**Background**

A pool-equipment wholesaler sells to private pool owners under its own label, through dealers who also do the repairs. It needs a cordless tracked pool cleaner with a camera, which finds the dirt and removes it without a hose or cable to trip over. The price is fixed anew each season, and is expected to fall.

**Goals**

- Clean the floor, walls and waterline of in-ground pools up to 3 m deep.
- Travel at 8 m/min or more.
- Pump at least 12 m³/h at full power.
- Take in debris up to 10 mm thick, hold back grit of 0.2 mm, and store 1.5 litres.
- Clean floors for 3.5 hours on one charge.
- Be carried in one hand. Lifted out full of water, it pulls with 130 N.
- Be emptied without tools. Any hatch, when open, takes a push of 37 N at its far edge.

**Constraints**

- Size: at most 450 x 450 x 280 mm, to fit the dealers' shelves.
- Mass: at most 10 kg, dry.
- Supply: 25.2 V nominal, 90 W rated. The wholesaler's present charger gives 29.4 V at 3 A and stays.
- Protection: IP68 at 3 m, in chlorinated water and strong sun.
- Dealers change worn running gear with a cross-head screwdriver.
- Volume: 30,000 a year.
- Works cost: at most 200 euros.
- The maker has a toolroom, injection presses, milling, turning, sheet-metal and press work, welding and electronics assembly. Its suppliers cover castings, extrusions, forgings, springs, rubber, foam, textiles, motors and cells.

## Design

## What the pool does to the machine

1. **Load cases.** Lifting out puts 130 N on the handle. At 3 m the water presses with 0.3 bar. An open lid, pushed with 37 N at 258 mm from its hinge, gives 9.5 N m. Under water I aim for a weight of only 3 N, an estimate still to be tested, so that the tracks can carry the machine up a wall.

## One dry box

2. **All that must stay dry, potted units aside, shares one box.** Separate capsules for three motors and a battery would need a joint each, and motor leads through the water. One box needs one gasket, and its motor leads run straight to the board.
3. **The pump motor stands above the battery.** Beside it lengthwise, the 57 mm motor would stretch the machine from 403 to 460 mm, over the limit.
4. **The box is PBT-GF30, 4 mm thick.** Its walls hold about 0.56 litre of material: 0.9 kg in this plastic, 1.5 kg in cast aluminium. The extra 0.6 kg would use up most of the 1 kg in hand. At 3 m the cover's top carries 240 x 95 mm x 0.03 N/mm² = 680 N, so two ribs 8 mm deep cross it.
5. **Each shaft has two lip seals with grease between them.** The track shafts turn at only 140 rpm.

## Tracks and rollers from two motors

6. **Each track has a 36 mm gear motor of 0.5 N m at 140 rpm.** A 12-tooth pinion drives a 60-tooth ring inside the front wheel. That gives 28 rpm and, after about a tenth of loss, 2.2 N m. Direct drive would run five times too fast.
7. **The wheels also drive the scrubbing rollers.** A motor for each roller would add two motors and their seals. The cost aim decides for a 12-tooth roller gear in each wheel's ring. Each roller is split in the middle, so each half follows its own track when the machine spins.
8. **By estimate the torque suffices.** Two roller halves take an estimated 0.15 N m each, or 1.5 N m at the wheel. The remaining 0.7 N m pulls 0.7 / 0.0555 = 13 N per track, against 3 N of weight plus drag.
9. **An extra 688 bearing sits in the box's snout, at the chassis wall.** The pinion's middle overhangs it by 28 mm. At the peak of 1 N m, the tooth load of 111 N, or 118 N with its radial share, bends the 8 mm shaft to about 66 MPa.
10. **Roller fins reach 0.5 mm past the floor.** They bend as they sweep. Their tips move at 0.59 m/s and the machine at 0.16 m/s, so they scrub.
11. **The roller tubes flood.** Sealed, each would displace 0.19 litre inside; four would lift with 7.4 N and float the machine.
12. **The TPU tracks are stretched on.** An estimated 0.8 % of stretch replaces an adjuster.

## Water, dirt and air

13. **The pump sits after the filter.** Ahead of it, the blades would meet every twig. Water enters a 150 x 25 mm belly slot and passes a flap, basket, foam and impeller, then leaves at the top.
14. **A 58 mm axial impeller turns at 3,000 rpm.** At 12 m³/h the water moves at 1.26 m/s through the 60 mm throat, past the 15 mm hub; that is half of what the 50 mm blade pitch would give without slip. At 0.05 bar that is 17 W of useful power from a 50 W motor.
15. **The jet also presses the machine on the wall.** Its thrust is about 3.3 kg/s x 1.26 m/s = 4 N. Suction under the belly adds to that.
16. **Two skirts flank the slot.** The front one leaves 12 mm for debris; the rear one leaves 3 mm and stops it.
17. **A rigid basket beats a loose bag,** which suction would pull against the outlet. Its frame is moulded round 180 micron cloth. The foam behind it has the well's whole width. The basket's neck slides over the intake with 0.5 mm of play, through which an estimated 3 % of the water would meet only the foam. A soft lip, 0.6 mm thick, in the underside of the basket's door closes that gap. Its hole is cut 0.65 mm tighter than the intake on every side, so it bends up along the intake's wall, and still touches all round when the basket lies to one side.
18. **Air must get out.** A trapped 0.3 litre cancels the 3 N of weight, so the deck has a vent and the lid's lip a bleed slot. Slots in the floor drain the body as it is lifted.

## Three and a half hours

19. **The pack has seven cells in series, to suit the 29.4 V charger, and three in parallel.** It holds 25.2 V x 7.8 Ah = 197 Wh. Nine tenths of that over 3.5 hours is 50 W. On the floor the pump slows to 2,400 rpm and takes 60 x 0.8³ = 31 W, the tracks an estimated 14 W and the electronics 5 W. Two cells in parallel would give only 34 W.

## Hands, eyes and cables

20. **The handle is an opening in the front of the shell,** with a 104 mm wide finger pocket behind its bar. Four side screws pass the load to the chassis, 33 N each if they share it.
21. **The lid turns on two goose-neck arms under the deck.** A sprung slide holds its rear edge, and the basket lifts out by its grip.
22. **Camera, two sonars, lamp and side ranger are potted units behind the visor,** with a strip of lights. Six sealed M8 plugs join them to the box. No cable crosses a moving joint. How well the camera finds dirt is to be tested with its software.

## How the pieces are made

At 30,000 a year nearly all are injection moulded, which asks for draft, even walls and few slides.

- **PC-ABS:** chassis; seats for the roller bushes are reamed.
- **ASA, for the sun:** shell, deck, lid and strips, side panels, handle frame, grille, wheel covers, side plates.
- **PC:** visor, light guide.
- **PBT-GF30:** sealed housing and cover, with seal seats moulded small and reamed; hinge arms and blocks.
- **Acetal, which runs wet on itself:** wheels, pinions, roller gears, centre brackets, release.
- **ABS:** basket well, pump duct, roller plugs, wheel discs, board tray (V0 grade), release case.
- **Other mouldings:** HDPE wheel bushes; PP basket, door and port cap; PP-GF30 impeller; TPU tracks; TPE roller sleeves and skirts.
- **Pressed rubber:** EPDM flaps, silicone gasket.
- **Foam and cloth:** floats and duct seal moulded; filter, battery pads and mesh die cut.
- **Cut or formed:** roller tubes sawn from PVC pipe, bearing spacers from aluminium tube; stainless skirt clamps stamped; release spring coiled; neck lip die cut from TPE sheet and welded to the basket's door.
- **Boards:** main and light board, etched and placed.
- **Bought:** motors, pack, bearings, seals, roller bushes, sensors, vision module, sockets, button, charging port, water probe, relief valve, pins, screws.

## Assembly and service

1. Fit the drain flap, skirts and rollers to the chassis.
2. Fill the housing with motors, battery and board. Fit pump motor, button and sockets to the cover, close the box and leak-test it.
3. Screw the box into the chassis.
4. Fit visor, handle frame and release to the shell, screw it on and plug in the sensors.
5. Build the top aside: well, floats, panels, foam, basket, deck and lid. Lower it and screw it from below.
6. Add wheels, tracks, wheel covers and side plates.

For service, a screwdriver through four floor slots frees the side plates. The front roller's bracket screw is reached through the handle; the rear one lies under the release, which comes off first.

## Check against the brief

- **Size:** met, 403 x 394 x 252 mm over rollers, wheel covers and port cap, against 450 x 450 x 280.
- **Mass:** met by estimate, 9 kg against 10.
- **Speed:** met by calculation, 9.8 m/min against 8.
- **Flow:** to be tested; if basket and foam take more than 0.05 bar, the impeller must change.
- **Walls and waterline:** to be tested. With 4 N of thrust alone, 3 N of weight needs a friction of 0.75, so the belly's suction must help. Each half litre that rises out at the waterline adds 5 N; the suction this needs must be worked out, and the tracks made softer if it is lacking.
- **Debris of 10 mm:** to be tested past the roller's fins. The lowest hard points ahead of the slot, the front skirt's screw heads, are 11 mm up.
- **Grit of 0.2 mm:** met at the mesh. At the basket's neck the lip's 0.65 mm covers the 0.5 mm of play by calculation; to be tested with fine sand, and for a basket that still lifts out freely.
- **Store:** met, about 2 litres against 1.5.
- **Running time:** not shown. The calculation gives 3.5 hours on floors, without margin. But the rollers alone ask 1.5 of each track's 2.2 N m, so about 10 W per motor: 56 W in all, or 3.2 hours. Cells of 3.2 Ah instead of 2.6 Ah would give 3.9 hours, and must go in unless the measured draw is lower. At full power it is about 2 hours.
- **Power:** met by a limit in the controller, to be tested. Everything at its rated load would draw 60 + 2 x 15 + 5 = 95 W, so the controller then holds the pump to 55 W: 55 + 2 x 15 + 5 = 90 W. The pump slows to about 2,900 rpm and moves 3 % less water while both tracks pull their hardest.
- **Charger:** met, 4.2 V per cell.
- **One hand, 130 N lift:** the pocket takes four fingers; the handle bar's bending is to be worked out, then tested.
- **Open lid, 37 N:** 59 MPa in each arm by calculation, if both meet their stops together; to be tested. The machine tips at about 20 N; whether it must stand free under the push is still to be asked of the buyer.
- **IP68 at 3 m:** to be tested.
- **Chlorinated water:** open. The release spring is 304 and must become 316; acetal, TPU, filter foam and the nylon mesh need a soak test.
- **Strong sun:** ASA suits it; the PC visor, PP port cap and acetal release still need UV-stabilised grades.
- **Emptying without tools:** met; slide, lid, basket and its door all work by hand.
- **Repair by screwdriver:** met for tracks, wheels and rollers.
- **Works cost:** not costed; it must be added up against the 200 euros before release. Rollers driven by the wheels, four equal wheels, rollers from stock pipe and the single dry box serve it.

design.py (build123d, millimetres) builds the pieces and their assembly, and ends with product, the parts list, where each made piece names the folder of its shop programs. Its other words: bodies: what moves as one, the first standing still; joins: how the copies of a body hold; joints: a tree, each at 0 in the pose drawn; after: joints that move first; holds_by: the pair that keeps a setting, or hand, or load; stops: copies that meet at the end of a range; couples: gears, screws, belts and cables; springs: their two ends; cables: drawn only; order: each copy with the way it comes from, and how far; show: about six seconds of the product at work; comes_out: pulls right out; limbs: a latch, tab or flap that bends as part of its piece; yearly: how many are made in a year; spec: the ratings, loads, sizes and flows of such a product; drives: what moves each axis; tools: tool points with their payload. Part 1 of 3:

FILE: design.py
"""Cordless tracked pool cleaner with camera. It looks along -y; its left side is +x."""

import math
from bisect import bisect
from functools import cache

from build123d import *


SIDES = (1, -1)
DRAFT, SEAT_DRAFT = 1, 0.55  # degrees on ribs, bosses and walls, and in holes and seats
SEAM = 0.4  # gap between two covers
FAR = 260  # beyond the robot on every side

# Thread-forming screws: thread, pilot hole, clearance hole, boss
SMALL, MEDIUM, LARGE = (2.9, 2.3, 3.2, 6.2), (3.5, 2.7, 3.9, 7.4), (4.2, 3.3, 4.6, 8.8)
EAR = 2.5  # thickness under a screw's head

# Skin. Hull rows: z, half width, front, rear, front and rear corner radius
WALL, LEDGE, FLANK_BOW = 3, 13, 1
HULL = [(56, 157.2, 191.2, 191.6, 5, 5), (84, 156.5, 189.8, 189.2, 7, 8), (100, 156, 187.8, 185, 13, 16), (112, 155.6, 185, 179, 24, 30),
        (124, 154.5, 181, 171, 37, 47), (139, 151, 174, 167, 43, 60), (152, 146.5, 165, 165, 42, 58), (165, 141, 158.5, 162, 42, 52),
        (180, 136.5, 155.5, 158, 42, 46), (198, 132, 153.5, 154, 46, 45), (212, 129, 152, 151, 50, 45), (224, 127, 147.5, 148, 50, 47), (244, 123, 136, 144, 48, 50)]
SPINE = [(-170, 212), (-149, 221.5), (-135, 226), (-115, 231), (-72, 236), (-37, 236), (0, 233.5), (33, 228.5), (68, 220), (107, 205), (136, 189), (152, 177), (166, 162), (184, 138)]  # y, z of the roof
CROWN = [(0, 0), (60, 0.8), (100, 2.8), (112, 4), (121, 6.5), (128, 11), (136, 18), (148, 30), (165, 48)]  # x, fall of the roof
RIDGE = [(-200, 0), (-35, 0), (20, 2.5), (80, 6), (115, 4), (150, 0), (200, 0)]  # y, rise of the two ridges on the lid
RIDGE_X, RIDGE_BLEND, RIDGE_FADE = 106, 8, 45
BROW_X, BROW_Y, BROW_L, BROW_RISE = 22, -132, 20, 3.5  # swelling over the camera
SHOULDER_X = 125  # seam between the top and the side panels
WAIST = [(-200, 190.5), (-94.5, 169.5), (-92, 150, 5), (140, 123.5), (160, 121), (200, 121)]  # y, z of the shell's top edge
VISOR_END = [(-94.5, 169.5, 4), (-98, 193, 60), (-105, 215, 20), (-124, 244)]  # y, z
DECK_FRONT = [(0, -119), (64, -117.5, 400), (SHOULDER_X, -110)]  # x, y
DECK_REAR = [(24, -19, 25), (47, -41, 25), (SHOULDER_X, -37)]
SCARF_Z, SCARF = 233, 20  # the lid's front edge leans over the deck
LEG_X, LEG_Z, LEG_Y, SKIRT_Z = 142.4, 66, 178, 96
ARCH_Z, ARCH_R = 110.5, 30
REAR_ARCH_Z = 94
HANDLE = [(-117, 169, 6), (-95, 135, 16), (95, 135, 16), (117, 169, 6)]  # x, z of the opening
HANDLE_LIP_Y, HANDLE_LIP_X = -142, 104
POCKET_X, POCKET_Y, POCKET_Z = 52, (-148.5, -135), (172, 185.5)  # the fingers hook in here, with 22 of room to the sealed cover
FRAME_WALL, FRAME_TOP = 2.2, 163
FRAME_BACK = [(-167, 128), (-138, 170)]  # y, z of the lining's rear edge
FRAME_SCREWS = [(s * 115, -140) for s in SIDES]
SCOOP_X, SCOOP_Z, SCOOP_LEAN, SCOOP_DEPTH = 124, 205, 9, 22  # the floor of the side scoop passes through x, z
SCOOP_FLOOR = [(-48, 174, 5), (-62, 203, 12), (5, 203, 200), (66, 193, 200), (114, 179, 60), (170, 140, 2), (170, 134, 2)]  # y, z
SCOOP_MOUTH = [(-96, 160, 8), (-150, 246, 36), (8, 236, 200), (80, 219, 200), (134, 198, 60), (190, 140, 2), (190, 114, 2)]
SCOOP_FLARE = [(0, 0), (0.25, 0.1), (1.6, 0.2), (5.5, 0.36), (12.5, 0.64), (SCOOP_DEPTH, 1)]  # rise from the floor, share of the way to the mouth
GILLS = [((-51, 199), (-44, 184)), ((-39, 196), (-32, 178)), ((-26, 193), (-18, 172))]  # y, z of each slot's ends
GILL_W = 3
STRIP_X, STRIP_Y, STRIP_T = (108, 120), (-32, 86), 1.3
STRIP_PEGS, STRIP_PEG_D = (-20, 26, 72), 3  # they locate the strip on its tape
PAD_AT, PAD_D, PAD_RISE = (-60, -92), 29, 0.8  # round pad beside the port
VENT_AT, VENT_D = (-99, -104), 2
BLEED_W = 2.6  # a slot in the lid's lip, at its crown, lets the air out of the well

# Visor
CAMERA_Z, CAMERA_D, CAMERA_NOSE = 202, 20, -158.5
SONAR_X, SONAR_Z, SONAR_D, SONAR_BEZEL, SONAR_NOSE = 82, 212.5, 15.5, 19, -153.5
LAMP_X, LAMP_Z, LAMP_W, LAMP_H = 34, 196, 16, 6
RANGER_WINDOW = [(-138, 184, 1.5), (-121, 182, 1.5), (-126, 206, 1)]  # y, z
VISOR_TOP, VISOR_EDGE = 229.8, 3
SEGMENTS, SEGMENT_PITCH, SEGMENT_W, SEGMENT_Y, SEGMENT_LINE = 5, 15, 11, (-131, -122), 1.4
SENSOR_Y = -141  # the sensors' ears seat here
CAMERA_EARS, LAMP_EAR, SONAR_EARS, RANGER_EAR = [(s * 17, CAMERA_Z) for s in SIDES], (50, LAMP_Z), [(s * (SONAR_X - 16), SONAR_Z - 4) for s in SIDES], (102, 195)
VISOR_SCREWS = [(s * x, 188) for s in SIDES for x in (62, 86)]  # x, z
GUIDE_X, GUIDE_Y, GUIDE_Z, GUIDE_WALL = 43, (-135.5, -118.5), 214.3, 1.5
LIGHT_BOARD_Z, LIGHT_BOARD_T, LIGHT_LEAD_X = 219, 1, -24  # the lead's jacket lies in the potting from the middle to here

# Running gear. Its pieces have their z outward from the track's inner edge
TRACK_X, TRACK_W = 160, 35
AXLE_Y, AXLE_Z = 132, 61
BELT_IN, BELT_OUT, TREAD_RIBS = 53.5, 57.5, 68
WHEEL_RIBS, RUN_TEETH, TOOTH_R = 32, 24, 50.5
TRACK_Y = AXLE_Y - 1.8  # the track is drawn free: the wheels stretch it by 0.8 %, which is about 30 N
RIM_R, RIM_Z, WEB_Z, HUB_R, HUB_END = 50.1, (1, 27), (13, 16), 15.5, 24
COLLAR_R, COLLAR_END, BEAD = 48.7, 30.5, 0.6
COVER_R, COVER_RIM, COVER_CROWN, COVER_WALL, COVER_CLOCK = 51.5, 33, 37, 2.2, 77
SPOKE_FLOOR, SPOKE_MOUTH, SPOKE_LIE = [(19, -6.5, 1), (45, -9.5, 1), (45, 9.5, 1), (19, 6.5, 1)], [(12, -7.5, 1), (48, -12, 1), (48, 12, 1), (12, 7.5, 1)], (35, 3)  # height on the axis, tilt
SCALLOP_FLOOR, SCALLOP_MOUTH, SCALLOP_LIE = [(22, 0, 30), (38, -24, 1), (51, 0, 40), (38, 24, 1)], [(11, 0, 22), (36, -34, 1), (56, 0, 44), (36, 34, 1)], (29, -5)
JOURNAL_D, STUB_D, STUB_END = 24.6, 25, -2
MODULE, RING_TEETH, PINION_TEETH, SHIFT, BACKLASH, GEAR_Z = 1.5, 60, 12, 0.3, 0.3, (3.5, 11.5)
MESH_R, MESH_ANGLE = MODULE * (RING_TEETH - PINION_TEETH) / 2, 36
MESH_Y, MESH_Z = MESH_R * math.cos(math.radians(MESH_ANGLE)), MESH_R * math.sin(math.radians(MESH_ANGLE))
BRUSH_Y, BRUSH_Z = AXLE_Y + MESH_Y, AXLE_Z - MESH_Z
PINION_Y, PINION_Z = MESH_Y - AXLE_Y, AXLE_Z + MESH_Z
PLATE_Z, PLATE_HALF, PLATE_END, PLATE_BAND, PLATE_FIELD = (30, 33.2), 52.5, 112, 66, 48.5
PLATE_POSTS, CLIP_AT, CLIP_W, CLIP_BARB = [(a * 28, b * 22) for a in SIDES for b in SIDES], 55, 14, 0.8
BRUSH_R, BRUSH_X, FINS, FIN_LEAVES, FIN_T, FIN_SLIT, FIN_CLOCK = 40.3, (2.8, 139), 20, 7, 1.4, 1.1, 7  # each fin reaches 0.5 past the floor, and is bent as it sweeps it
FIN_START = 180 / FINS  # in the sleeve's mould, four fins lie where the slides part
SLEEVE_D, TUBE_D, TUBE_WALL, PLUG_FLANGE = 56, 50, 3.7, 1.6  # PVC pipe 50 x 3.7
FLOOD_HOLES, FLOOD_R, FLOOD_D = 4, 15.3, 6  # the tubes fill with water and drain again
SPINDLE_D, SPINDLE_FLATS, SPINDLE_END, BUSH_X, BUSH_D = 12, 9, 130, 157, 14
PIVOT_D, PIVOT_L, BRACKET_T, BRACKET_TOP, BRACKET_BOSSES = 10, 15, 3.6, 95, (-6, 6)  # the bracket goes in either way round
BRACKET_SCREWS = [(0, e * (BRUSH_Y + BRACKET_BOSSES[0])) for e in (-1, 1)]  # reached through the handle, and through the shelf under the release

# Chassis
FLOOR_Z, TUB_WALL, TUB_TOP, TUB_X, CHEEK_X, TUB_DRAFT = 18, 3.5, 108, 141, 145, 0.6
FLOOR_TOP = FLOOR_Z + TUB_WALL
CHEEK_R, CHEEK_Z, CHEEK_RIM_X = 58, 12, 156
HOOD_R, HOOD_LIP_Y = 44, 175
TUB_BRIM = [(HOOD_LIP_Y + 1, 96), (HOOD_LIP_Y - 6, TUB_TOP), (-HOOD_LIP_Y - 4, TUB_TOP)]  # y, z
SHELL_SCREWS, SHELL_SCREW_Z = (-60, 60), 102
INTAKE_X, INTAKE_Y, INTAKE_TOP, INTAKE_WALL = 75, (36, 61), 42, 2.4
SKIRT_Y, SKIRT_L, SKIRT_SCREWS, SKIRT_LEAVES = (27, 70), 180, (-70, 0, 70), 9
SKIRT_GAPS = (12, 3)  # over the pool's floor: debris passes under the front skirt, and the rear one stops it at the intake
CLAMP_W, CLAMP_T = 9.4, 1.5
DRAIN_Y, DRAIN_X, DRAIN_PLUG_Y, FLAP_T = (90, 102), [-73.5 + 21 * k for k in range(8)], 82, 1.5
PLUG_X, PLUG_D = (-60, -20, 20, 60), 4
BILGE_X, BILGE_Y = [-77 + 14 * k for k in range(12)], (-90, -50)
UNCLIP_X, UNCLIP_SLOT = 137, (6, 14)  # a screwdriver goes up through these slots and frees the side plates' barbs
LOCATOR_X, LOCATOR_T, LOCATOR_H = (22, 69), 2.4, 7  # ribs that stand inside the basket well's foot

# Sealed unit. Rows of the dry room: z, half width, front, rear
BOX_WALL, BOX_R, BOX_Z, JOINT_Z, COVER_Z = 4, 6, 24, 111, 160
BOX_ROWS = [(BOX_Z + BOX_WALL, 123.7, -108, -31.5), (55.5, 124, -108.4, -31.1), (84.5, 124.3, -128.6, -30.6), (JOINT_Z, 124.6, -129, -30.2)]
COVER_ROWS = [BOX_ROWS[-1], (COVER_Z, 120, -126.5, -31.5)]
COVER_TOP, BEVEL_Z = COVER_Z + BOX_WALL, 158  # the top front edge is bevelled for the hand in the handle
FLANGE_W, FLANGE_T, GROOVE, GROOVE_DEPTH = 15.2, 4, (1.8, 6), 3
FLANGE_SCREWS = [(x, y) for x in (-110, -66, -22, 22, 66, 110) for y in (-140.4, -18.8)] + [(s * 136, y) for s in SIDES for y in (-128, -76, -36)]
COVER_RIBS, COVER_RIB_PITCH = 8, 30.4
FEET = [(s * 105, y) for s in SIDES for y in (-97, -42)]
MOTOR_X, MOTOR_D, MOTOR_L, MOTOR_PCD, MOTOR_LAND = 124, 36, 56, 28, 128.6
SHAFT_D, SHAFT_PLAY, SHAFT_FLAT, FLAT_L, SHAFT_END = 8, 0.02, 7, 12, 165.5  # the bearing slides over the seals' tracks, and is fixed by retaining compound
SEAL_D, SEAL_W, SEALS, SPIGOT, SNOUT_D = 16, 5, 2, 2, 21.5  # seal 8 x 16 x 5 and bearing 688; each shaft has two seals, with grease between them
BEARING_X, SPACER_D, SPACER_WALL = 137, 15.88, 1  # the bearing lies at the chassis wall; tube 5/8 inch
SNOUT_END, PUMP_SNOUT_TOP = BEARING_X + (1 + SEALS) * SEAL_W + 0.8, COVER_Z + SPIGOT + SEALS * SEAL_W + 0.8
PAD_T, BATTERY, BATTERY_Y = 2, (132, 70, 57), -69  # 7 x 3 cells 18650
BATTERY_Z = BOX_Z + BOX_WALL + PAD_T
TRAY_Z, TRAY_WALL, TRAY_FOOT = BATTERY_Z + BATTERY[2] + PAD_T, 2.5, 40
TRAY_SCREWS = [(s * 78, y) for s in SIDES for y in (-72, -44)]
BOARD, BOARD_Y, BOARD_Z = (124, 84, 1.6), -79, TRAY_Z + 8
BOARD_HOLES = [(a * 57, b * 37) for a in SIDES for b in SIDES]
SOCKETS = {"battery": (-55, 19), "charger": (-46, 36), "button": (56, 26), "vision": (-56, 4), "left motor": (56, -16), "right motor": (-56, -16), "pump motor": (24, 36), "pump sensors": (40, 37), "water probe": (56, 10),
           "lights": (-42, -37), "right sonar": (-27, -37), "left sonar": (14, -37), "lamp": (28, -37), "side ranger": (42, -37)}  # on the main board
VISION_AT, VISION_SIZE, VISION_Z = (-103, -69.5), 38, 37
VISION_SCREWS = [(VISION_AT[0] + s * 15, VISION_AT[1] + s * 15) for s in SIDES]
INLETS = {name: (x, -108) for name, x in (("side ranger", 86), ("left sonar", 68), ("lamp", 50), ("lights", -50), ("camera", -68), ("right sonar", -86))}  # sealed sockets on the cover
INLET_THREAD, INLET_PANEL, INLET_TAIL, PLUG_THREAD, PLUG_TOP = 10, 3, 15, 8, 29.5  # M10 x 0.75, for M8 plugs to IEC 61076-2-104
PROBE_AT, VALVE_AT = (76, -44), (-76, -44)
COVER_HOLES = [*INLETS.values(), PROBE_AT, VALVE_AT]
TOWER_X, TOWER_Y, TOWER_D, TOWER_TOP = 100, -69, 37, 226
BUTTON_D, BUTTON_BARREL, BUTTON_TOP = 29, 22, 237  # M22 x 1, in the 22.3 hole of IEC 60947-5-1
PORT_THREAD, PORT_NUT_D, PORT_NUT_TOP, PORT_TOP, PORT_HOLE = 16, 29, 235, 242, 34  # M16 x 1
PORT_FLATS = 14.6  # two flats key the socket in its tower
CAP_D, CAP_TOP, CAP_NECK, CAP_NUB, CAP_FLUTES = 24, 247, (247.8, 250), 251.5, 10

# Pump
PUMP_Y, THROAT_D, GRILLE_TOP, GRILLE_Z, GRILLE_RINGS, OUTLET_RING_D = -72, 60, 236.3, 225, (7.5, 19.5), 68
PUMP_MOTOR_D, PUMP_MOTOR_L, PUMP_SHAFT_END = 57, 45, 208
IMPELLER_D, IMPELLER_HUB, IMPELLER_Z, BLADES, BLADE_SPAN, BLADE_PITCH, BLADE_T = 58, 15, 200, 4, 75, 50, 2.4
DUCT_R, DUCT_ROOF, DUCT_END, DUCT_WALL = 46, 197, (-16, -23), 2.5  # its end slants, from this y at its foot to that at its roof
WINDOW, DUCT_SEAL_W, DUCT_SEAL_T, DUCT_SEAL_WEDGE = (DUCT_R - 0.5, COVER_TOP + 2, DUCT_ROOF), 8, 4.5, 15  # half width, sill and head of the well's outlet
DUCT_SCREWS = [(s * 55, y) for s in SIDES for y in (-84, -42)]
GRILLE_SCREWS = [(s * 38.5, PUMP_Y) for s in SIDES]

# Basket well, basket, lid hinges and release
WELL = [(-106.5, -2.5, 5), (-86, -2.5, 3), (-80, -10, 4), (80, -10, 4), (86, -2.5, 3), (106.5, -2.5, 5), (106.5, 110.5, 8), (-106.5, 110.5, 8)]
WELL_WALL, WELL_DRAFT, WELL_RIM = 3, 0.7, [(-100, 210), (-4, 210), (120, 187), (160, 187)]
WELL_SCREWS, SILL_X, CENTRING_TOP = [(s * 92, y) for s in SIDES for y in (20, 92)], 86, 90
RIM_X, RIM_Y = 119, (-22, 122.5)  # the flange on which the lid's lip stands
WELL_RIBS, FOAM_RIBS, FOAM_RIB_TOP = (73, 101, 129, 157, 185), [s * x for s in SIDES for x in (11, 33, 57)], 204
PANEL_SCREWS, PANEL_POSTS = [(114.5, 22, 206.8), (114.5, 82, 195.6)], [(8, 171), (95, 151)]  # x, y, z of each ear's seat; y, z
DECK_SCREWS, DECK_SEAT = [(s * 85, -44) for s in SIDES], WELL_RIM[0][1]
DECK_TAB = (116, -95, 217)
FOAM_T, FOAM_TOP, FOAM_GRIP = 10, 232, 2
FLOAT, FLOAT_AT = (88, 72, 20), (50, 88)  # with these the robot weighs about 3 N in water
BASKET_X, BASKET_Y, BASKET_Z, BASKET_WALL, BASKET_R, BAR, MESH_T = 97, (14, 98), (40, 186), 2.2, 6, 8, 0.3
DOOR_Z, NECK_TOP, DOOR_AXIS, DOOR_LUG_X, DOOR_PIN = 35, 62, (103.5, 40), 80, (3, 12)
LUG_ROOT, DOOR_OPEN = BASKET_Y[1] - 1, 271  # the hinge stands off by more than the door's depth, so the open door lies flat on the basket's rear wall
LIP_T, LIP_HOLE, LIP_BEND, LIP_RIM = 0.6, 1.5, 2.22, 6.8  # the neck's soft lip: its hole as cut, its bend and its rim lie this far outside the intake's bore
CATCH_X, CATCH_W, CATCH_BARB = 23, 16, 1.1
FINGER_X, FINGER_T, FINGER_H, BACKING_T, BACKING_H, RAIL_PLAY = (-45, 0, 45), 2, 2.4, 2.4, 6, 0.2  # the shut door holds the basket's lower rails
GRIP_X, GRIP_T, GRIP_TOP, GRIP_HOLE = (84, 56), 3.2, 219, (42, 190, 210)  # the shut lid keeps the basket down by its grip
HINGE_X, HINGE_Y, HINGE_Z, ARM_W, ARM_R, TRUNNION_D, LID_OPEN = 65, -64, 225.5, 4, (31, 42), 5, 105
ARM_SEAT, ARM_FOOT, ARM_SCREW_X, ARM_SCREW_Y = 223.5, 3.5, 7, -19
BLOCK_SEAT, BLOCK_SCREW_X, BLOCK_SCREW_Y, BLOCK_DEPTH = 224, 9.5, (-86, -47.5), 10
RELEASE_X, RELEASE_Y, RELEASE_Z, RELEASE_TRAVEL = 15, (146, 171.5), (126, 140), 6
SPRING_D, SPRING_Y = 7, (132, 154)
CASE_SCREWS = [(s * 26.5, 146) for s in SIDES]


def slope(degrees):
    return math.tan(math.radians(degrees))


def polar(r, degrees):
    return r * math.cos(math.radians(degrees)), r * math.sin(math.radians(degrees))


def rect(u0, u1, v0, v1, r=0):
    return [(u0, v0, r), (u1, v0, r), (u1, v1, r), (u0, v1, r)]


def around(u, v, w, h, r=0):
    return rect(u - w / 2, u + w / 2, v - h / 2, v + h / 2, r)


def both_sides(corners):
    """Corners that run outward from the middle, continued to the other side."""
    return [(-c[0], *c[1:]) for c in corners[::-1] if c[0]] + [c for c in corners]


def outline(corners, inset=0):
    """A closed wire through corners (u, v) or (u, v, radius), moved inward by inset."""
    points = [Vector(c[0], c[1]) for c in corners]
    hand = math.copysign(1, sum(a.cross(b).Z for a, b in zip(points, points[1:] + points[:1])))
    turns = []
    for k, corner in enumerate(corners):
        come, go = (points[k] - points[k - 1]).normalized(), (points[(k + 1) % len(points)] - points[k]).normalized()
        tip = points[k] + Vector(-come.Y - go.Y, come.X + go.X) * (hand * inset / (1 + come.dot(go)))
        r = max(corner[2] - math.copysign(1, come.cross(go).Z) * hand * inset, 0.3) if len(corner) > 2 and corner[2] else 0
        reach = r * math.tan(math.acos(min(come.dot(go), 1)) / 2)
        turns.append((tip - come * reach, come, tip + go * reach))
    edges = []
    for (start, way, end), following in zip(turns, turns[1:] + turns[:1]):
        if start != end:
            edges.append(Edge.make_tangent_arc(start, way, end))
        if end != following[0]:
            edges.append(Edge.make_line(end, following[0]))
    return Wire(edges)


def pad(corners, a, b, plane=Plane.XY, draft=DRAFT, inset=0):
    """An extrusion from level a to level b of the plane, which narrows by its draft as it goes."""
    start = plane.offset(a) * outline(corners, inset)
    if not draft:
        return Solid.extrude(Face(start), plane.z_dir * (b - a))
    return Solid.make_loft([start, plane.offset(b) * outline(corners, inset + abs(b - a) * slope(draft))], ruled=True)


def post(u, v, d, a, b, plane=Plane.XY, draft=DRAFT):
    """A round pad, d across at level a."""
    base = Plane(plane.from_local_coords((u, v, a)), x_dir=plane.x_dir, z_dir=plane.z_dir * math.copysign(1, b - a))
    return Solid.make_cone(d / 2, d / 2 - abs(b - a) * slope(draft), abs(b - a), base) if draft else Solid.make_cylinder(d / 2, abs(b - a), base)


def pin(u, v, d, a, b, plane=Plane.XY):
    return post(u, v, d, a, b, plane, 0)


def pilot(u, v, screw, a, b, plane=Plane.XY):
    """The hole for a thread-forming screw that enters at level a, with its lead-in."""
    return post(u, v, screw[1] + abs(b - a) * slope(SEAT_DRAFT), a, b, plane, SEAT_DRAFT) + post(u, v, screw[1] + 0.8, a, a + math.copysign(0.5, b - a), plane, 45)


def turned(profile):
    """A profile of (r, z) corners revolved about z."""
    return Solid.revolve(Face(Plane.XZ * outline(profile)), 360, Axis.Z)


def across(corners, inset=0, half=FAR):
    """A side-view outline drawn through the whole width."""
    return pad(corners, -half, half, Plane.YZ, 0, inset)


def left_and_right(*shapes):
    return [*shapes, *(shape.mirror(Plane.YZ) for shape in shapes)]


def ring_of(shape, count, start=0):
    return [Rot(Z=start + 360 * k / count) * shape for k in range(count)]


FRONT = Plane(origin=(0, 0, 0), x_dir=(0, 0, 1), z_dir=(0, 1, 0))  # u is z, v is x, levels are y


def from_front(corners):
    """Corners given as x, z, for pads on FRONT."""
    return [(c[1], c[0], *c[2:]) for c in corners]


def through(rows, at):
    """The row at a place, on curves that pass through the given rows and never overshoot them."""
    k = min(max(bisect([r[0] for r in rows], at) - 1, 0), len(rows) - 2)
    rate = lambda i: [(b - a) / (rows[i + 1][0] - rows[i][0]) for a, b in zip(rows[i], rows[i + 1])]
    lean = lambda i: rate(0) if i == 0 else rate(i - 1) if i == len(rows) - 1 else [2 * p * q / (p + q) if p * q > 0 else 0 for p, q in zip(rate(i - 1), rate(i))]
    h = rows[k + 1][0] - rows[k][0]
    t = (at - rows[k][0]) / h
    return [(1 + 2 * t) * (1 - t) ** 2 * a + t * (1 - t) ** 2 * h * p + t * t * (3 - 2 * t) * b + t * t * (t - 1) * h * q for a, b, p, q in zip(rows[k], rows[k + 1], lean(k), lean(k + 1))][1:]


def ease(t):
    t = min(max(t, 0), 1)
    return t * t * (3 - 2 * t)


def hull_row(z, depth=0):
    """Half width, front, rear and corner radii of the hull at a height, depth under the skin."""
    row, below, above = through(HULL, z), through(HULL, z - 5), through(HULL, z + 5)
    return [v - min(depth, WALL) * math.hypot(1, (b - a) / 10) - max(depth - WALL, 0) for v, a, b in zip(row[:3], below, above)] + [max(r - depth, 2) for r in row[3:]]


def hull_front(x, z, depth=0):
    w, front, _, r, _ = hull_row(z, depth)
    return r - front - math.sqrt(r * r - max(abs(x) - w + r, 0) ** 2)


def hull_side(y, z, depth=0):
    w, front, rear, rf, rr = hull_row(z, depth)
    return w + FLANK_BOW * (1 - ((2 * y - (rear - rr) - (rf - front)) / (rear - rr + front - rf)) ** 2)


@cache
def hull(depth=0):
    """The body's walls: apron, corners, flanks and tail."""
    sections = []
    for k in range(21):
        z = HULL[0][0] + (HULL[-1][0] - HULL[0][0]) * k / 20
        w, front, rear, rf, rr = hull_row(z, depth)
        nose, tail = [(w - rf, -front, z), (w, rf - front, z)], [(w, rear - rr, z), (w - rr, rear, z)]
        side = [Edge.make_tangent_arc(nose[0], (1, 0, 0), nose[1]), Edge.make_three_point_arc(nose[1], (w + FLANK_BOW, (nose[1][1] + tail[0][1]) / 2, z), tail[0]), Edge.make_tangent_arc(tail[0], (0, 1, 0), tail[1])]
        sections.append(Wire([Edge.make_line((rf - w, -front, z), nose[0]), *side, Edge.make_line(tail[1], (rr - w, rear, z)), *(e.mirror(Plane.YZ) for e in side[::-1])]))
    return Solid.make_loft(sections)


def roof_z(x, y, depth=0):
    """Height of the roof, depth under the skin."""
    def z(x, y):
        ridge = through(RIDGE, y)[0] * ease((RIDGE_X - abs(x)) / RIDGE_BLEND) * (1 - 0.8 * ease((RIDGE_X - RIDGE_BLEND - abs(x)) / RIDGE_FADE))
        brow = BROW_RISE * ease(1 - abs(x) / BROW_X) * ease((BROW_Y - y) / BROW_L)
        return through(SPINE, y)[0] - through(CROWN, abs(x))[0] + ridge + brow
    return z(x, y) - depth * math.hypot(1, (z(x + 4, y) - z(x - 4, y)) / 8, (z(x, y + 4) - z(x, y - 4)) / 8)


ROOF_PATCHES = {  # the x of each point across, and the y of each section
    "visor": ((0, 6, 12, 18, 24, 34, 55, 80, 100, 112, 120, 128, 136, 150), range(-166, -87, 6)),
    "deck": ((0, 30, 60, 85, 100, 112, 119, 125, 132), range(-126, -5, 15)),
    "lid": ((0, 30, 55, 72, 86, 94, 98, 102, 106, 109, 114, 120, 126, 132), range(-48, 191, 14)),
    "panel": ((108, 116, 123, 130, 136, 148, 164), range(-128, 195, 14))}


@cache
def roof(patch, depth=0):
    """All that lies under one patch of the roof."""
    (xs, ys), sections = ROOF_PATCHES[patch], []
    xs = list(xs) if xs[0] else sorted({s * x for x in xs for s in SIDES})
    for y in ys:
        top = [Vector(x, y, roof_z(x, y, depth)) for x in xs]
        foot = [top[-1], Vector(xs[-1], y, LEG_Z - 30), Vector(xs[0], y, LEG_Z - 30), top[0]]
        sections.append(Wire([Edge.make_spline(top, parameters=xs), *(Edge.make_line(a, b) for a, b in zip(foot, foot[1:]))]))
    return Solid.make_loft(sections)


@cache
def skin(patch, depth=0):
    return hull(depth) & roof(patch, depth)


# Body shell and covers

def under_waist(inset=0):
    return across([(-200, 0), *WAIST, (200, 0)], inset)


def shell_openings():
    """What is cut from the shell's lower edge: the two brush arches and the gap between its legs."""
    arch = lambda top, r: from_front([(-LEG_X - 0.3, 50), (1 - LEG_X, top - 4, r), (0, top, 1500), (LEG_X - 1, top - 4, r), (LEG_X + 0.3, 50)])
    return [pad(arch(ARCH_Z + 1, ARCH_R), -FAR, -160, FRONT, 0), pad(arch(REAR_ARCH_Z, 14), 160, FAR, FRONT, 0),
            across([(-FAR, -40), (-FAR, LEG_Z), (-LEG_Y, LEG_Z), (12 - LEG_Y, SKIRT_Z, 10), (LEG_Y - 12, SKIRT_Z, 10), (LEG_Y, LEG_Z), (FAR, LEG_Z), (FAR, -40)])]


def handle_opening():
    return pad(from_front(HANDLE), -FAR, -147, FRONT, 0)


def shell_screw_x(y):
    """Where a shell screw's head bears."""
    return round(hull_side(y, SHELL_SCREW_Z) - 0.3, 1)


def shell_screw_holes():
    return [pin(y, SHELL_SCREW_Z, MEDIUM[2], 150, FAR, Plane.YZ) + pin(y, SHELL_SCREW_Z, 8, shell_screw_x(y), FAR, Plane.YZ) for y in SHELL_SCREWS]


def release_shelf(inset=0):
    return pad(rect(-34, 34, 127, 165.5, 3), WAIST[-1][1] - WALL, RELEASE_Z[0] - inset, inset=inset)


def finger_pocket(out=0):
    """The room behind the handle's bar, grown by out; it is open below and to the rear."""
    return pad(rect(-POCKET_X - out, POCKET_X + out, POCKET_Y[0] - out, POCKET_Y[1] + 10), HANDLE[0][1] - 1, POCKET_Z[1] + out)


def handle_bar():
    """The rounded lip under the fingers, and the hood over them that stiffens the bar."""
    (y0, y1), (z0, z1), ledge = POCKET_Y, POCKET_Z, 178.5
    hood = pad(rect(-POCKET_X - EAR, POCKET_X + EAR, y0 - EAR + 0.2, y1), ledge, z1 + EAR)
    lip = pad([(y0 - EAR + 0.2, ledge), (y0 - EAR + 0.4, z0, 1.1), (y0 + 0.07, z0, 1.1), (y0 + 0.2, ledge)], -POCKET_X - EAR + 0.2, POCKET_X + EAR - 0.2, Plane.YZ, 0)
    return hood, lip & pad(rect(-POCKET_X - EAR + 0.3, POCKET_X + EAR - 0.3, -FAR, 0), ledge, z0 - 1)


@cache
def make_body_shell():
    with BuildPart() as shell:
        add(hull() & under_waist())
        add(hull(WALL) & under_waist(WALL), mode=Mode.SUBTRACT)
        add(hull(LEDGE), mode=Mode.SUBTRACT)  # leaves a ledge under the visor and panels
        add([*shell_openings(), handle_opening(), *left_and_right(*shell_screw_holes())], mode=Mode.SUBTRACT)
        lip = (HANDLE_LIP_Y - EAR, HANDLE_LIP_Y)
        add(pad(rect(-HANDLE_LIP_X, HANDLE_LIP_X, lip[0] - 0.3, lip[1] + 0.1), 181, HANDLE[0][1]) & under_waist())  # closes the handle to a channel
        hood, grip = handle_bar()
        add(hood)
        add(finger_pocket(), mode=Mode.SUBTRACT)
        add(grip)
        add([pad(rect(x - 5.5, x + 5.5, *lip), 178, z + 5, draft=0.5) for x, z in VISOR_SCREWS])
        add([pin(z, x, SMALL[2], lip[0] - 1, lip[1] + 1, FRONT) for x, z in VISOR_SCREWS], mode=Mode.SUBTRACT)
        add([post(x, y, SMALL[3] + 0.3, 177.5, FRAME_TOP + EAR) for x, y in FRAME_SCREWS])
        add([pilot(x, y, SMALL, FRAME_TOP + EAR, 175.5) for x, y in FRAME_SCREWS], mode=Mode.SUBTRACT)
        add(release_shelf())
        add(release_shelf(EAR), mode=Mode.SUBTRACT)
        add([post(x, y, SMALL[3] + 0.3, RELEASE_Z[0] - 1, RELEASE_Z[0] - 10) for x, y in CASE_SCREWS])
        add([pin(*BRACKET_SCREWS[1], 7.2, RELEASE_Z[0], RELEASE_Z[0] - 4), *(pilot(x, y, SMALL, RELEASE_Z[0], RELEASE_Z[0] - 8.2) for x, y in CASE_SCREWS)], mode=Mode.SUBTRACT)
    return shell.part


def frame_lining(inset):
    return pad(from_front(HANDLE), -180, -136, FRONT, 0.5, 0.1 + inset)


def make_handle_frame():
    with BuildPart() as frame:
        add(frame_lining(0) & across([(-200, FRAME_BACK[0][1]), *FRAME_BACK, (-200, FRAME_BACK[1][1])]))
        add(frame_lining(FRAME_WALL), mode=Mode.SUBTRACT)
        add(pad(rect(-FAR, FAR, -FAR, 0), FRAME_TOP, FAR, draft=0), mode=Mode.SUBTRACT)
        add(hull(), mode=Mode.INTERSECT)
        x, y = FRAME_SCREWS[0]
        add(left_and_right(pad(from_front(rect(x - 4.5, x + 4.5, FRAME_TOP - 0.1, FRAME_TOP + EAR + 0.1)), y - 7, y + 3.9, FRONT, 0.5)))
        add([pin(x, y, SMALL[2], FRAME_TOP - 1, FRAME_TOP + 4) for x, y in FRAME_SCREWS], mode=Mode.SUBTRACT)
    return frame.part


def lid_plan(inset=SEAM / 2):
    low = WAIST[-1][1] + SEAM
    plan = outline(both_sides(DECK_REAR) + [(SHOULDER_X, FAR), (-SHOULDER_X, FAR)], inset)
    return Solid.extrude(Face(Pos(0, (SCARF_Z - low) * slope(SCARF), low) * plan), (0, (low - FAR) * slope(SCARF), FAR - low))


def deck_plan():
    return pad(both_sides(DECK_FRONT) + [(SHOULDER_X, -8), (-SHOULDER_X, -8)], 200, 250, draft=0, inset=SEAM / 2) - lid_plan(-SEAM / 2)


def visor_room():
    """The space in which the visor lies: above the shell, ahead of the panels and the deck."""
    return across([WAIST[0], *VISOR_END, (-200, VISOR_END[-1][1])], SEAM / 2) - pad([(-FAR, 0), (-FAR, DECK_FRONT[-1][1] + 12), *both_sides(DECK_FRONT), (FAR, DECK_FRONT[-1][1] + 12), (FAR, 0)], 216, FAR, draft=0, inset=-SEAM / 2)


def segments(a, b, inset=0, draft=0):
    """The five U-shaped lights."""
    (y0, y1), half, line = SEGMENT_Y, SEGMENT_W / 2, SEGMENT_LINE
    shape = [(-half, y1), (-half, y0, 2), (half, y0, 2), (half, y1), (half - line, y1), (half - line, y0 + line, 0.6), (line - half, y0 + line, 0.6), (line - half, y1)]
    return [Pos((k - (SEGMENTS - 1) / 2) * SEGMENT_PITCH, 0) * pad(shape, a, b, draft=draft, inset=inset) for k in range(SEGMENTS)]


def ranger_window():
    return pad(RANGER_WINDOW, 112, FAR, Plane.YZ, 0)


VISOR_BOSSES = [(x, z, SENSOR_Y) for x, z in (*CAMERA_EARS, LAMP_EAR, *SONAR_EARS, RANGER_EAR)] + [(x, z, HANDLE_LIP_Y - EAR + 0.05) for x, z in VISOR_SCREWS]


@cache
def make_visor():
    with BuildPart() as visor:
        add(skin("visor"))
        fillet([edge for edge in visor.edges() if edge.bounding_box().min.Z > CAMERA_Z and edge.center().Y < DECK_FRONT[0][1]], VISOR_EDGE)
        add([post(SONAR_Z, s * SONAR_X, SONAR_BEZEL + 0.6, -138, SONAR_NOSE + 0.5, FRONT) for s in SIDES])
        add(skin("visor", WALL), mode=Mode.SUBTRACT)
        add(visor_room(), mode=Mode.INTERSECT)
        add([post(z, x, SMALL[3] + 0.3, hull_front(x, z, WALL / 2), y, FRONT) for x, z, y in VISOR_BOSSES])
        add([pilot(z, x, SMALL, y, y - 8, FRONT) for x, z, y in VISOR_BOSSES], mode=Mode.SUBTRACT)
        add([post(SONAR_Z, s * SONAR_X, SONAR_D + 0.2, SONAR_NOSE, -125, FRONT, -DRAFT) for s in SIDES], mode=Mode.SUBTRACT)
        add([pin(CAMERA_Z, 0, CAMERA_D + 0.4, -160, -146, FRONT), pad(from_front(around(LAMP_X, LAMP_Z, LAMP_W, LAMP_H, 2.5)), -160, -146, FRONT, 0)], mode=Mode.SUBTRACT)
        add([ranger_window(), *segments(220, 240)], mode=Mode.SUBTRACT)
        add(pad(rect(-FAR, FAR, -FAR, 0), VISOR_TOP, FAR, draft=0), mode=Mode.SUBTRACT)  # a land of 1.4 for the gate
    return visor.part


def guide_cup(inset=0):
    return pad(rect(-GUIDE_X, GUIDE_X, *GUIDE_Y, 3), GUIDE_Z - bool(inset), 235, inset=inset)


def make_light_guide():
    with BuildPart() as guide:
        add(guide_cup() & roof("visor", WALL + 0.03))
        add([rib & roof("visor", 0.1) for rib in segments(222, 231, 0.06, SEAT_DRAFT)])
        add(guide_cup(GUIDE_WALL) & roof("visor", WALL + GUIDE_WALL), mode=Mode.SUBTRACT)
        add([post(s * (GUIDE_X - 4), sum(GUIDE_Y) / 2, 2.6, 224, LIGHT_BOARD_Z + LIGHT_BOARD_T) for s in SIDES])  # the board stops on these
    return guide.part


LIGHT_BOARD = (2 * (GUIDE_X - GUIDE_WALL) - 0.6, GUIDE_Y[1] - GUIDE_Y[0] - 2 * GUIDE_WALL - 0.6)


def make_light_board():
    with BuildPart() as board:
        with BuildSketch():
            RectangleRounded(*LIGHT_BOARD, 2)
        extrude(amount=LIGHT_BOARD_T)
    return board.part


def make_potting():
    with BuildPart() as resin:
        add(guide_cup(GUIDE_WALL) & pad(rect(-FAR, FAR, -FAR, 0), GUIDE_Z, LIGHT_BOARD_Z, draft=0))
    return resin.part


BLOCK_SCREWS = [(s * HINGE_X + k * BLOCK_SCREW_X, y) for s in SIDES for k in SIDES for y in BLOCK_SCREW_Y]
ARM_SCREWS = [(s * HINGE_X + k * ARM_SCREW_X, ARM_SCREW_Y) for s in SIDES for k in SIDES]


@cache
def make_deck():
    under = lambda x, y: roof_z(x, y, WALL / 2)
    with BuildPart() as deck:
        add(deck_plan() & roof("deck"))
        add([post(*PAD_AT, PAD_D + 8, 229, 239, draft=35) & roof("deck", -PAD_RISE), post(0, PUMP_Y, OUTLET_RING_D + 8, 231, GRILLE_TOP + 0.3, draft=35)])
        add(roof("deck", WALL), mode=Mode.SUBTRACT)
        bosses = [(x, y, SMALL, BLOCK_SEAT) for x, y in BLOCK_SCREWS] + [(x, y, SMALL, GRILLE_Z) for x, y in GRILLE_SCREWS] + [(x, y, MEDIUM, DECK_SEAT) for x, y in DECK_SCREWS]
        bosses += [(s * DECK_TAB[0], DECK_TAB[1], SMALL, DECK_TAB[2]) for s in SIDES]
        add([post(x, y, screw[3] + 0.4, under(x, y), z) for x, y, screw, z in bosses])
        add([pilot(x, y, screw, z, roof_z(x, y, 1.8)) for x, y, screw, z in bosses], mode=Mode.SUBTRACT)
        keepers = [pad(around(HINGE_X + k * (ARM_W / 2 + 2), HINGE_Y, 2, TRUNNION_D - 0.4), under(HINGE_X, HINGE_Y), HINGE_Z + TRUNNION_D / 2 + 0.2) for k in SIDES]
        stop = pad(around(HINGE_X, BLOCK_SCREW_Y[1], 2 * BLOCK_SCREW_X - 4, 2.8), under(HINGE_X, BLOCK_SCREW_Y[1]), HINGE_Z + TRUNNION_D / 2)
        props = [pad(around(0, y, 10, 2.2), under(0, y), GRILLE_Z) for y in (PUMP_Y + s * (THROAT_D / 2 + 2.8) for s in SIDES)]  # they stand on the grille's flange, over the duct
        add(left_and_right(*keepers, stop) + props)
        holes = [(0, PUMP_Y, THROAT_D + 2.6), (TOWER_X, TOWER_Y, BUTTON_D + 0.8), (-TOWER_X, TOWER_Y, PORT_HOLE), (*VENT_AT, VENT_D)]
        add([pin(x, y, d, 222, 245) for x, y, d in holes], mode=Mode.SUBTRACT)
    return deck.part


def well_tube(inset, top=240):
    return pad(WELL, FLOOR_TOP, top, draft=-WELL_DRAFT, inset=inset)


def under_well_rim(depth=0):
    return Pos(Z=-depth) * across([(WELL_RIM[0][0], 0), *WELL_RIM, (WELL_RIM[-1][0], 0)])


def strip_plan(inset=0):
    return pad(rect(*STRIP_X, *STRIP_Y, 1), 180, 240, draft=0, inset=inset)


def release_window():
    return pad(from_front(rect(-RELEASE_X, RELEASE_X, *RELEASE_Z, 1)), 160, FAR, FRONT, 0, -0.4)


@cache
def make_lid():
    peg_x, low = sum(STRIP_X) / 2, WELL_RIM[-1][1] - 5
    rim = (low - FLOOR_TOP) * slope(WELL_DRAFT)
    with BuildPart() as lid:
        add(skin("lid") & lid_plan())
        seal = pad(WELL, low, 240, draft=-0.6, inset=0.8 - rim) - pad(WELL, low - 1, 241, draft=0.6, inset=1.9 - rim)  # closes the well
        bosses = [post(x, y, SMALL[3], ARM_SEAT, 240, draft=-DRAFT) for x, y in ARM_SCREWS] + [post(s * peg_x, y, 6, roof_z(peg_x, y, 4.6), 240, draft=-0.5) for s in SIDES for y in STRIP_PEGS]
        ribs = [pad(rect(x - 1, x + 1, HINGE_Y + ARM_R[0], WELL[2][1] - 0.8), ARM_SEAT, 240, draft=-0.6) for x, _ in ARM_SCREWS]  # the arms' feet bear on these
        ribs += [pad(rect(x - 0.7, x + 0.7, WELL[2][1] - 0.8, WELL[0][1] - 1), FOAM_TOP - 14, 240, draft=-0.6) for x in FOAM_RIBS]  # these back the foam's top edge
        bleed = pad(around(0, WELL[2][1], BLEED_W, 12), WELL_RIM[0][1] - 1, 241, draft=0.6)
        add(skin("lid", WALL).cut(seal - under_well_rim() - bleed, *bosses, *ribs), mode=Mode.SUBTRACT)
        recess = strip_plan() - roof("lid", STRIP_T)
        add(left_and_right(recess, *(pin(peg_x, y, STRIP_PEG_D, 180, 240) for y in STRIP_PEGS)), mode=Mode.SUBTRACT)
        add([*(pilot(x, y, SMALL, ARM_SEAT, roof_z(x, y, 1.8)) for x, y in ARM_SCREWS), release_window()], mode=Mode.SUBTRACT)
    return lid.part


@cache
def make_left_lid_strip():
    peg_x = sum(STRIP_X) / 2
    with BuildPart() as strip:
        add(strip_plan(0.2) & roof("lid"))
        add(roof("lid", STRIP_T - 0.06), mode=Mode.SUBTRACT)
        add([pin(peg_x, y, STRIP_PEG_D - 0.3, roof_z(peg_x, y, STRIP_T / 2 + 0.05), roof_z(peg_x, y, 3.6)) for y in STRIP_PEGS])
    return strip.part


def make_right_lid_strip():
    with BuildPart() as strip:
        add(mirror(make_left_lid_strip(), Plane.YZ, mode=Mode.PRIVATE))
    return strip.part


def scoop_x(z):
    return SCOOP_X + (SCOOP_Z - z) * slope(SCOOP_LEAN)


def scoop(depth=0):
    """The hollow in a side panel, depth under the skin."""
    rings = []
    for out, share in SCOOP_FLARE:
        corners = [[a + (b - a) * share for a, b in zip(*pair)] for pair in zip(SCOOP_FLOOR, SCOOP_MOUTH)]
        flat = [(y, z / math.cos(math.radians(SCOOP_LEAN)), r) for y, z, r in corners]
        rings.append(Plane((scoop_x(0) + out - depth, 0, 0), x_dir=(0, 1, 0), z_dir=(1, 0, slope(SCOOP_LEAN))) * outline(flat, -0.45 * depth))
    return Solid.make_loft(rings)


def panel_room():
    return pad([(-126, 244), *VISOR_END[-2:0:-1], *WAIST[1:], (200, 244)], 114, FAR, Plane.YZ, 0, SEAM / 2)


PANEL_EARS = [(x, y, z, MEDIUM) for x, y, z in PANEL_SCREWS] + [(*DECK_TAB[:2], DECK_TAB[2] - EAR, SMALL)]


def ear_holes():
    return [pin(x, y, screw[2], 0, z + EAR + 0.5) for x, y, z, screw in PANEL_EARS]


@cache
def panel_core():
    """All that lies behind the middle of a side panel's wall."""
    return skin("panel", WALL / 2) - scoop(WALL / 2)


@cache
def make_left_side_panel():
    with BuildPart() as panel:
        add((skin("panel") - scoop()) & panel_room())
        add(skin("panel", WALL) - scoop(WALL), mode=Mode.SUBTRACT)
        under_lid = [(y, roof_z(SHOULDER_X, y, WALL + 0.6)) for y in range(-90, 141, 23)]  # the scoop's back reaches in here
        edge = SHOULDER_X + SEAM / 2
        add(pad(rect(100, edge, -140, 200), 100, FAR, draft=0) - pad([*under_lid, (140, 150), (-90, 150)], edge, 100, Plane.YZ), mode=Mode.SUBTRACT)
        add([pad(around(y, z + EAR / 2, screw[3] + 5, EAR - 0.1, 0.5), x - 4, 135, Plane.YZ, -SEAT_DRAFT) & panel_core() for x, y, z, screw in PANEL_EARS])  # for upright screws
        add([post(y, z, 7.4, well_x(z + 3.7), scoop_x(z) - WALL / 2, Plane.YZ, -DRAFT) for y, z in PANEL_POSTS])  # these bear on the well
        add([*ear_holes(), *(post(y, z, 4.4, well_x(z), scoop_x(z) - WALL, Plane.YZ) for y, z in PANEL_POSTS)], mode=Mode.SUBTRACT)
        with BuildSketch(Plane.YZ.offset(SCOOP_X - 8)):
            for upper, lower in GILLS:
                SlotCenterPoint((Vector(upper) + Vector(lower)) / 2, upper, GILL_W)
        extrude(amount=20, mode=Mode.SUBTRACT)
    return panel.part


def make_right_side_panel():
    with BuildPart() as panel:
        add(mirror(make_left_side_panel(), Plane.YZ, mode=Mode.PRIVATE))
    return panel.part


# Running gear

def gear_outline(teeth, root_r, tip_r, thickness):
    """Involute teeth of 20 degrees, thickness wide on the pitch circle; the first points along +x."""
    pitch_r = MODULE * teeth / 2
    base_r = pitch_r * math.cos(math.radians(20))
    roll = lambda r: math.tan(a := math.acos(min(base_r / r, 1))) - a
    half = lambda r: math.degrees(thickness / 2 / pitch_r + roll(pitch_r) - roll(r))
    start_r, edges = max(root_r, base_r), []
    radii = (start_r, (start_r + tip_r) / 2, tip_r)
    for k in range(teeth):
        at = lambda r, side, k=k: polar(r, 360 * k / teeth + side * half(r))
        edges += [Edge.make_three_point_arc(*(at(r, side) for r in radii)) for side in SIDES]
        edges += [Edge.make_line(at(tip_r, -1), at(tip_r, 1)), Edge.make_line(at(root_r, 1), at(root_r, -1, k + 1))]
        edges += [Edge.make_line(at(root_r, side), at(start_r, side)) for side in SIDES if start_r > root_r]
    return Face(Wire(edges))


TOOTH_T = MODULE * (math.pi / 2 + 2 * SHIFT * slope(20))


def pinion_teeth():
    pitch_r = MODULE * PINION_TEETH / 2
    face = gear_outline(PINION_TEETH, pitch_r - MODULE * (1.25 - SHIFT), pitch_r + MODULE * (1 + SHIFT), TOOTH_T - BACKLASH / 2)
    return Solid.extrude(Pos(Z=GEAR_Z[0]) * face, (0, 0, GEAR_Z[1] - GEAR_Z[0]))


def along_track(s, r):
    """A place on the track's line of radius r, s from the top of one wheel; its y points outward."""
    s %= 4 * TRACK_Y + 2 * math.pi * r
    half, s = divmod(s, 2 * TRACK_Y + math.pi * r)
    place = Pos(-TRACK_Y, 0) * Rot(Z=math.degrees(s / r)) if s < math.pi * r else Pos(s - math.pi * r - TRACK_Y, 0) * Rot(Z=180)
    return Rot(Z=180 * half) * place


LANE = (WEB_Z[0] - 0.7, WEB_Z[1] + 0.7)  # the wheels' guide flange runs between the track's two rows of teeth


def track_teeth(row, a, b):
    """One row of inside teeth from level a to level b; the two rows are half a pitch apart."""
    pitch = 2 * TRACK_Y / RUN_TEETH
    tooth = pad([(-2.5, BELT_IN + 0.2), (-1.9, TOOTH_R), (1.9, TOOTH_R), (2.5, BELT_IN + 0.2)], a, b, draft=0)
    return [along_track((k + row / 2) * pitch, pitch * WHEEL_RIBS / 2 / math.pi) * tooth for k in range(WHEEL_RIBS + 2 * RUN_TEETH)]


def make_track():
    with BuildPart() as track:
        with BuildSketch():
            SlotCenterToCenter(2 * TRACK_Y, 2 * BELT_OUT)
            SlotCenterToCenter(2 * TRACK_Y, 2 * BELT_IN, mode=Mode.SUBTRACT)
        extrude(amount=TRACK_W)
        rib = Solid.make_loft([Plane.XZ.offset(-r) * outline(rect(-w, w, end, TRACK_W - end)) for r, w, end in ((BELT_OUT - 0.3, 2.4, 0.2), (AXLE_Z - 0.8, 1.7, 1), (AXLE_Z, 1, 2.6))], ruled=True)
        add([along_track(k * (4 * TRACK_Y + 2 * math.pi * BELT_OUT) / TREAD_RIBS, BELT_OUT) * rib for k in range(TREAD_RIBS)])
        add(track_teeth(1, RIM_Z[0] + 1, LANE[0]) + track_teeth(0, LANE[1], RIM_Z[1] - 1))
    return track.part


RING_R = MODULE * (RING_TEETH / 2 + 1.25 + SHIFT)

def make_wheel():
    (z0, z1), (w0, w1), bore = RIM_Z, WEB_Z, JOURNAL_D / 2 + 0.2
    with BuildPart() as wheel:
        add(turned([(bore, z0), (HUB_R - 0.2, z0), (HUB_R, w0), (RING_R - 4, w0), (RING_R - 4, w0 - 8), (RING_R + 0.1, w0 - 8), (RING_R + 0.2, z0), (RIM_R - 0.2, z0), (RIM_R, w0),
                    (BELT_IN - 0.08, w0 + 0.3), (BELT_IN - 0.08, w1 - 0.3), (RIM_R, w1), (RIM_R - 0.15, z1), (COLLAR_R, z1), (COLLAR_R, z1 + 2), (COLLAR_R + BEAD, z1 + 2.3), (COLLAR_R + BEAD, z1 + 2.7),
                    (COLLAR_R, COLLAR_END), (RING_R - 0.1, COLLAR_END), (RING_R - 0.35, w1), (HUB_R, w1), (HUB_R - 0.2, HUB_END), (bore - 0.22, HUB_END)]))
        with BuildSketch(Plane.XY.offset(w0)):
            add(gear_outline(RING_TEETH, MODULE * (RING_TEETH / 2 - 0.6), RING_R, TOOTH_T + BACKLASH / 2))
            Circle(HUB_R + 1, mode=Mode.SUBTRACT)
        extrude(amount=-9, mode=Mode.SUBTRACT)
        rib = [(RIM_R - 0.5, -2.3), (BELT_IN - 0.05, -1.8), (BELT_IN - 0.05, 1.8), (RIM_R - 0.5, 2.3)]
        add([copy for end, row in ((z0 + 0.5, 0), (z1 - 0.5, 1)) for copy in ring_of(pad(rib, (w0 + w1) / 2, end, draft=SEAT_DRAFT), WHEEL_RIBS, row * 180 / WHEEL_RIBS)])
        add(ring_of(pad(rect(HUB_R - 1, RING_R + 0.5, -1.1, 1.1), w1, HUB_END - 1), 4))
        add(ring_of(pad([(20, -7, 4), (39, -22, 4), (43, 0, 30), (39, 22, 4), (20, 7, 4)], w0 - 0.5, w1 + 0.5, draft=0, inset=1.5), 4, 45), mode=Mode.SUBTRACT)
    return wheel.part


def cover_dome(depth):
    """The wheel cover's dome with its three sunk spokes and three scallops, depth under the face."""
    r, rim, crown = COVER_R - depth, COVER_RIM - depth, COVER_CROWN - depth
    edge = Wire([Edge.make_three_point_arc((0, crown), (r / 2, crown - (crown - rim) / 4), (r - 1.2, rim)), Edge.make_line((r - 1.2, rim), (r - 0.1, rim - 1.1)),
                 Edge.make_line((r - 0.1, rim - 1.1), (r, RIM_Z[1] + 0.3 - depth)), Edge.make_line((r, RIM_Z[1] + 0.3 - depth), (0, RIM_Z[1] + 0.3 - depth)), Edge.make_line((0, RIM_Z[1] + 0.3 - depth), (0, crown))])
    hollow = lambda floor, mouth, z, tilt: Solid.make_loft([Pos(Z=z - depth) * Rot(Y=tilt) * outline(floor, -0.3 * depth), Pos(Z=COVER_CROWN + 0.5 - depth) * outline(mouth, -0.3 * depth)], ruled=True)
    spoke = hollow(SPOKE_FLOOR, SPOKE_MOUTH, *SPOKE_LIE)
    scallop = hollow(SCALLOP_FLOOR, SCALLOP_MOUTH, *SCALLOP_LIE)
    return Solid.revolve(Face(Plane.XZ * edge), 360, Axis.Z).cut(*ring_of(spoke, 3, COVER_CLOCK), *ring_of(scallop, 3, COVER_CLOCK + 60))


def make_wheel_cover():
    z = RIM_Z[1] + 0.3
    with BuildPart() as cover:
        add(cover_dome(0))
        add(cover_dome(COVER_WALL - 0.2), mode=Mode.SUBTRACT)
        add(turned([(COLLAR_R + BEAD + 0.1, z), (COLLAR_R + 0.1, z + 0.8), (COLLAR_R + 0.1, z + 1.5), (COLLAR_R + BEAD + 0.3, z + 1.95), (COVER_R - 1, z + 1.95), (COVER_R - 1, z)]))  # snaps over the wheel's collar
    return cover.part


def make_wheel_bush():
    r, foot, end = JOURNAL_D / 2, CHEEK_X - TRACK_X + 1, HUB_END + 0.3
    with BuildPart() as bush:
        add(turned([(r - 2.4, foot), (r - 0.6, foot), (r - 0.15, foot + 0.8), (r + 0.05, STUB_END), (r + 4, STUB_END), (r + 4, RIM_Z[0] - 0.3), (r, RIM_Z[0] - 0.3), (r - 0.22, end - 0.5), (r - 0.6, end), (r - 2.4, end), (r - 2.75, STUB_END)]))
        add(ring_of(pad(rect(r - 1, r + 2.6, -1.4, 1.4), STUB_END, STUB_END - 4), 2))  # lugs that key into the chassis
        add(pad(rect(r - 4, r + 1, -2, 2), end, end - 2.5), mode=Mode.SUBTRACT)  # keys the disc
    return bush.part


def make_wheel_disc():
    r, end = JOURNAL_D / 2 - 2.55, HUB_END + 0.3
    with BuildPart() as disc:
        add(turned([(LARGE[2] / 2, STUB_END), (r - 0.9, STUB_END), (r - 0.4, STUB_END + 0.5), (r, end), (HUB_R + 2.5, end), (HUB_R + 2.5, end + 2.2), (r - 2.2, end + 2.2), (r - 2.6, STUB_END + EAR), (LARGE[2] / 2, STUB_END + EAR)]))
        add(pad(rect(r - 1, r + 2, -1.8, 1.8), end, end - 2.2))
    return disc.part


def shaft_bore(mouth, floor):
    """The blind bore for a motor's flatted shaft, with its lead-in and the hole for the end screw. The flat carries the torque; the screw goes in with thread locker."""
    play = 0.03 + (floor - mouth) * slope(SEAT_DRAFT)
    bore = post(0, 0, SHAFT_D + 2 * play, mouth, floor, draft=SEAT_DRAFT) & pad(rect(-SHAFT_D, SHAFT_FLAT - SHAFT_D / 2 + play, -SHAFT_D, SHAFT_D), mouth, floor, draft=SEAT_DRAFT)
    return bore + [post(0, 0, SHAFT_D + 1.2, mouth, mouth + 0.6, draft=45), pin(0, 0, 4.3, floor, floor + EAR)]


def make_drive_pinion():
    with BuildPart() as pinion:
        add(pinion_teeth())
        add(post(0, 0, 14, GEAR_Z[0], -6))
        add([shaft_bore(-6, SHAFT_END - TRACK_X), post(0, 0, 9.2, GEAR_Z[1], SHAFT_END - TRACK_X + EAR)], mode=Mode.SUBTRACT)
    return pinion.part


def make_brush_gear():
    shoulder, end = BUSH_X + 1.3 - TRACK_X, SPINDLE_END - TRACK_X
    with BuildPart() as gear:
        add(pinion_teeth())
        add(post(0, 0, 14.6, GEAR_Z[0], shoulder))
        add(post(0, 0, SPINDLE_D - 0.2, shoulder, end, draft=0.5))
        add(ring_of(pad(rect(SPINDLE_FLATS / 2, SPINDLE_D, -SPINDLE_D, SPINDLE_D), end, TUB_X - TRACK_X + 0.5, draft=0.5), 2), mode=Mode.SUBTRACT)
        add([post(0, 0, 7.2, GEAR_Z[1], end + EAR, draft=0.7), pin(0, 0, SMALL[2], end, 0)], mode=Mode.SUBTRACT)
    return gear.part


def plate_clip():
    """A blade that springs in through the chassis wall and hooks behind it. A rib stiffens it up to that wall."""
    hook, root, tip = CLIP_HOOK, PLATE_Z[0] + 0.5, CHEEK_X - TRACK_X + 4
    blade = [(CLIP_AT - 1.8, root), (CLIP_AT - 1.2, hook - 4), (CLIP_AT + 0.4, hook - 4), (CLIP_AT + 0.7 + CLIP_BARB, hook - 0.8), (CLIP_AT + 0.7 + CLIP_BARB, hook), (CLIP_AT + 0.6, hook), (CLIP_AT + 1.1, root)]
    rib = pad([(CLIP_AT - 9, root), (CLIP_AT - 1, tip), (CLIP_AT, tip), (CLIP_AT, root)], -CLIP_W, CLIP_W, Plane.XZ, 0) & pad(around(CLIP_AT, 0, 20, 2), root, tip, draft=0.6)
    return (pad(blade, -CLIP_W, CLIP_W, Plane.XZ, 0) & pad(around(CLIP_AT, 0, 20, CLIP_W + 0.8), root, hook - 4, draft=0.6)) + rib


def make_side_plate():
    back, face = PLATE_Z
    with BuildPart() as plate:
        add(pad(around(0, 0, 2 * PLATE_END, 2 * PLATE_HALF), back, face))
        add([post(s * AXLE_Y, 0, 2 * BELT_IN + 0.4, back, face, draft=-DRAFT) for s in SIDES], mode=Mode.SUBTRACT)
        add([post(s * AXLE_Y, 0, 2 * PLATE_BAND + 4, face, face - 1.4, draft=55) for s in SIDES], mode=Mode.SUBTRACT)
        add(ring_of(pad(rect(-PLATE_END, PLATE_END, PLATE_FIELD, PLATE_HALF + 5), face, face - 1.4, draft=55), 2), mode=Mode.SUBTRACT)  # the raised field ends in a bevel
        add(ring_of(pad(around(0, TOOTH_R - 1.6, 150, 2.2), back, WEB_Z[1] + 2), 2))  # the track's teeth slide on these rails
        add([post(x, y, 16, back, CHEEK_X - TRACK_X, draft=0.5) for x, y in PLATE_POSTS])
        add([post(x, y, 11.2, back, CHEEK_X - TRACK_X, draft=-0.5) for x, y in PLATE_POSTS], mode=Mode.SUBTRACT)
        add(ring_of(plate_clip(), 2))
    return plate.part
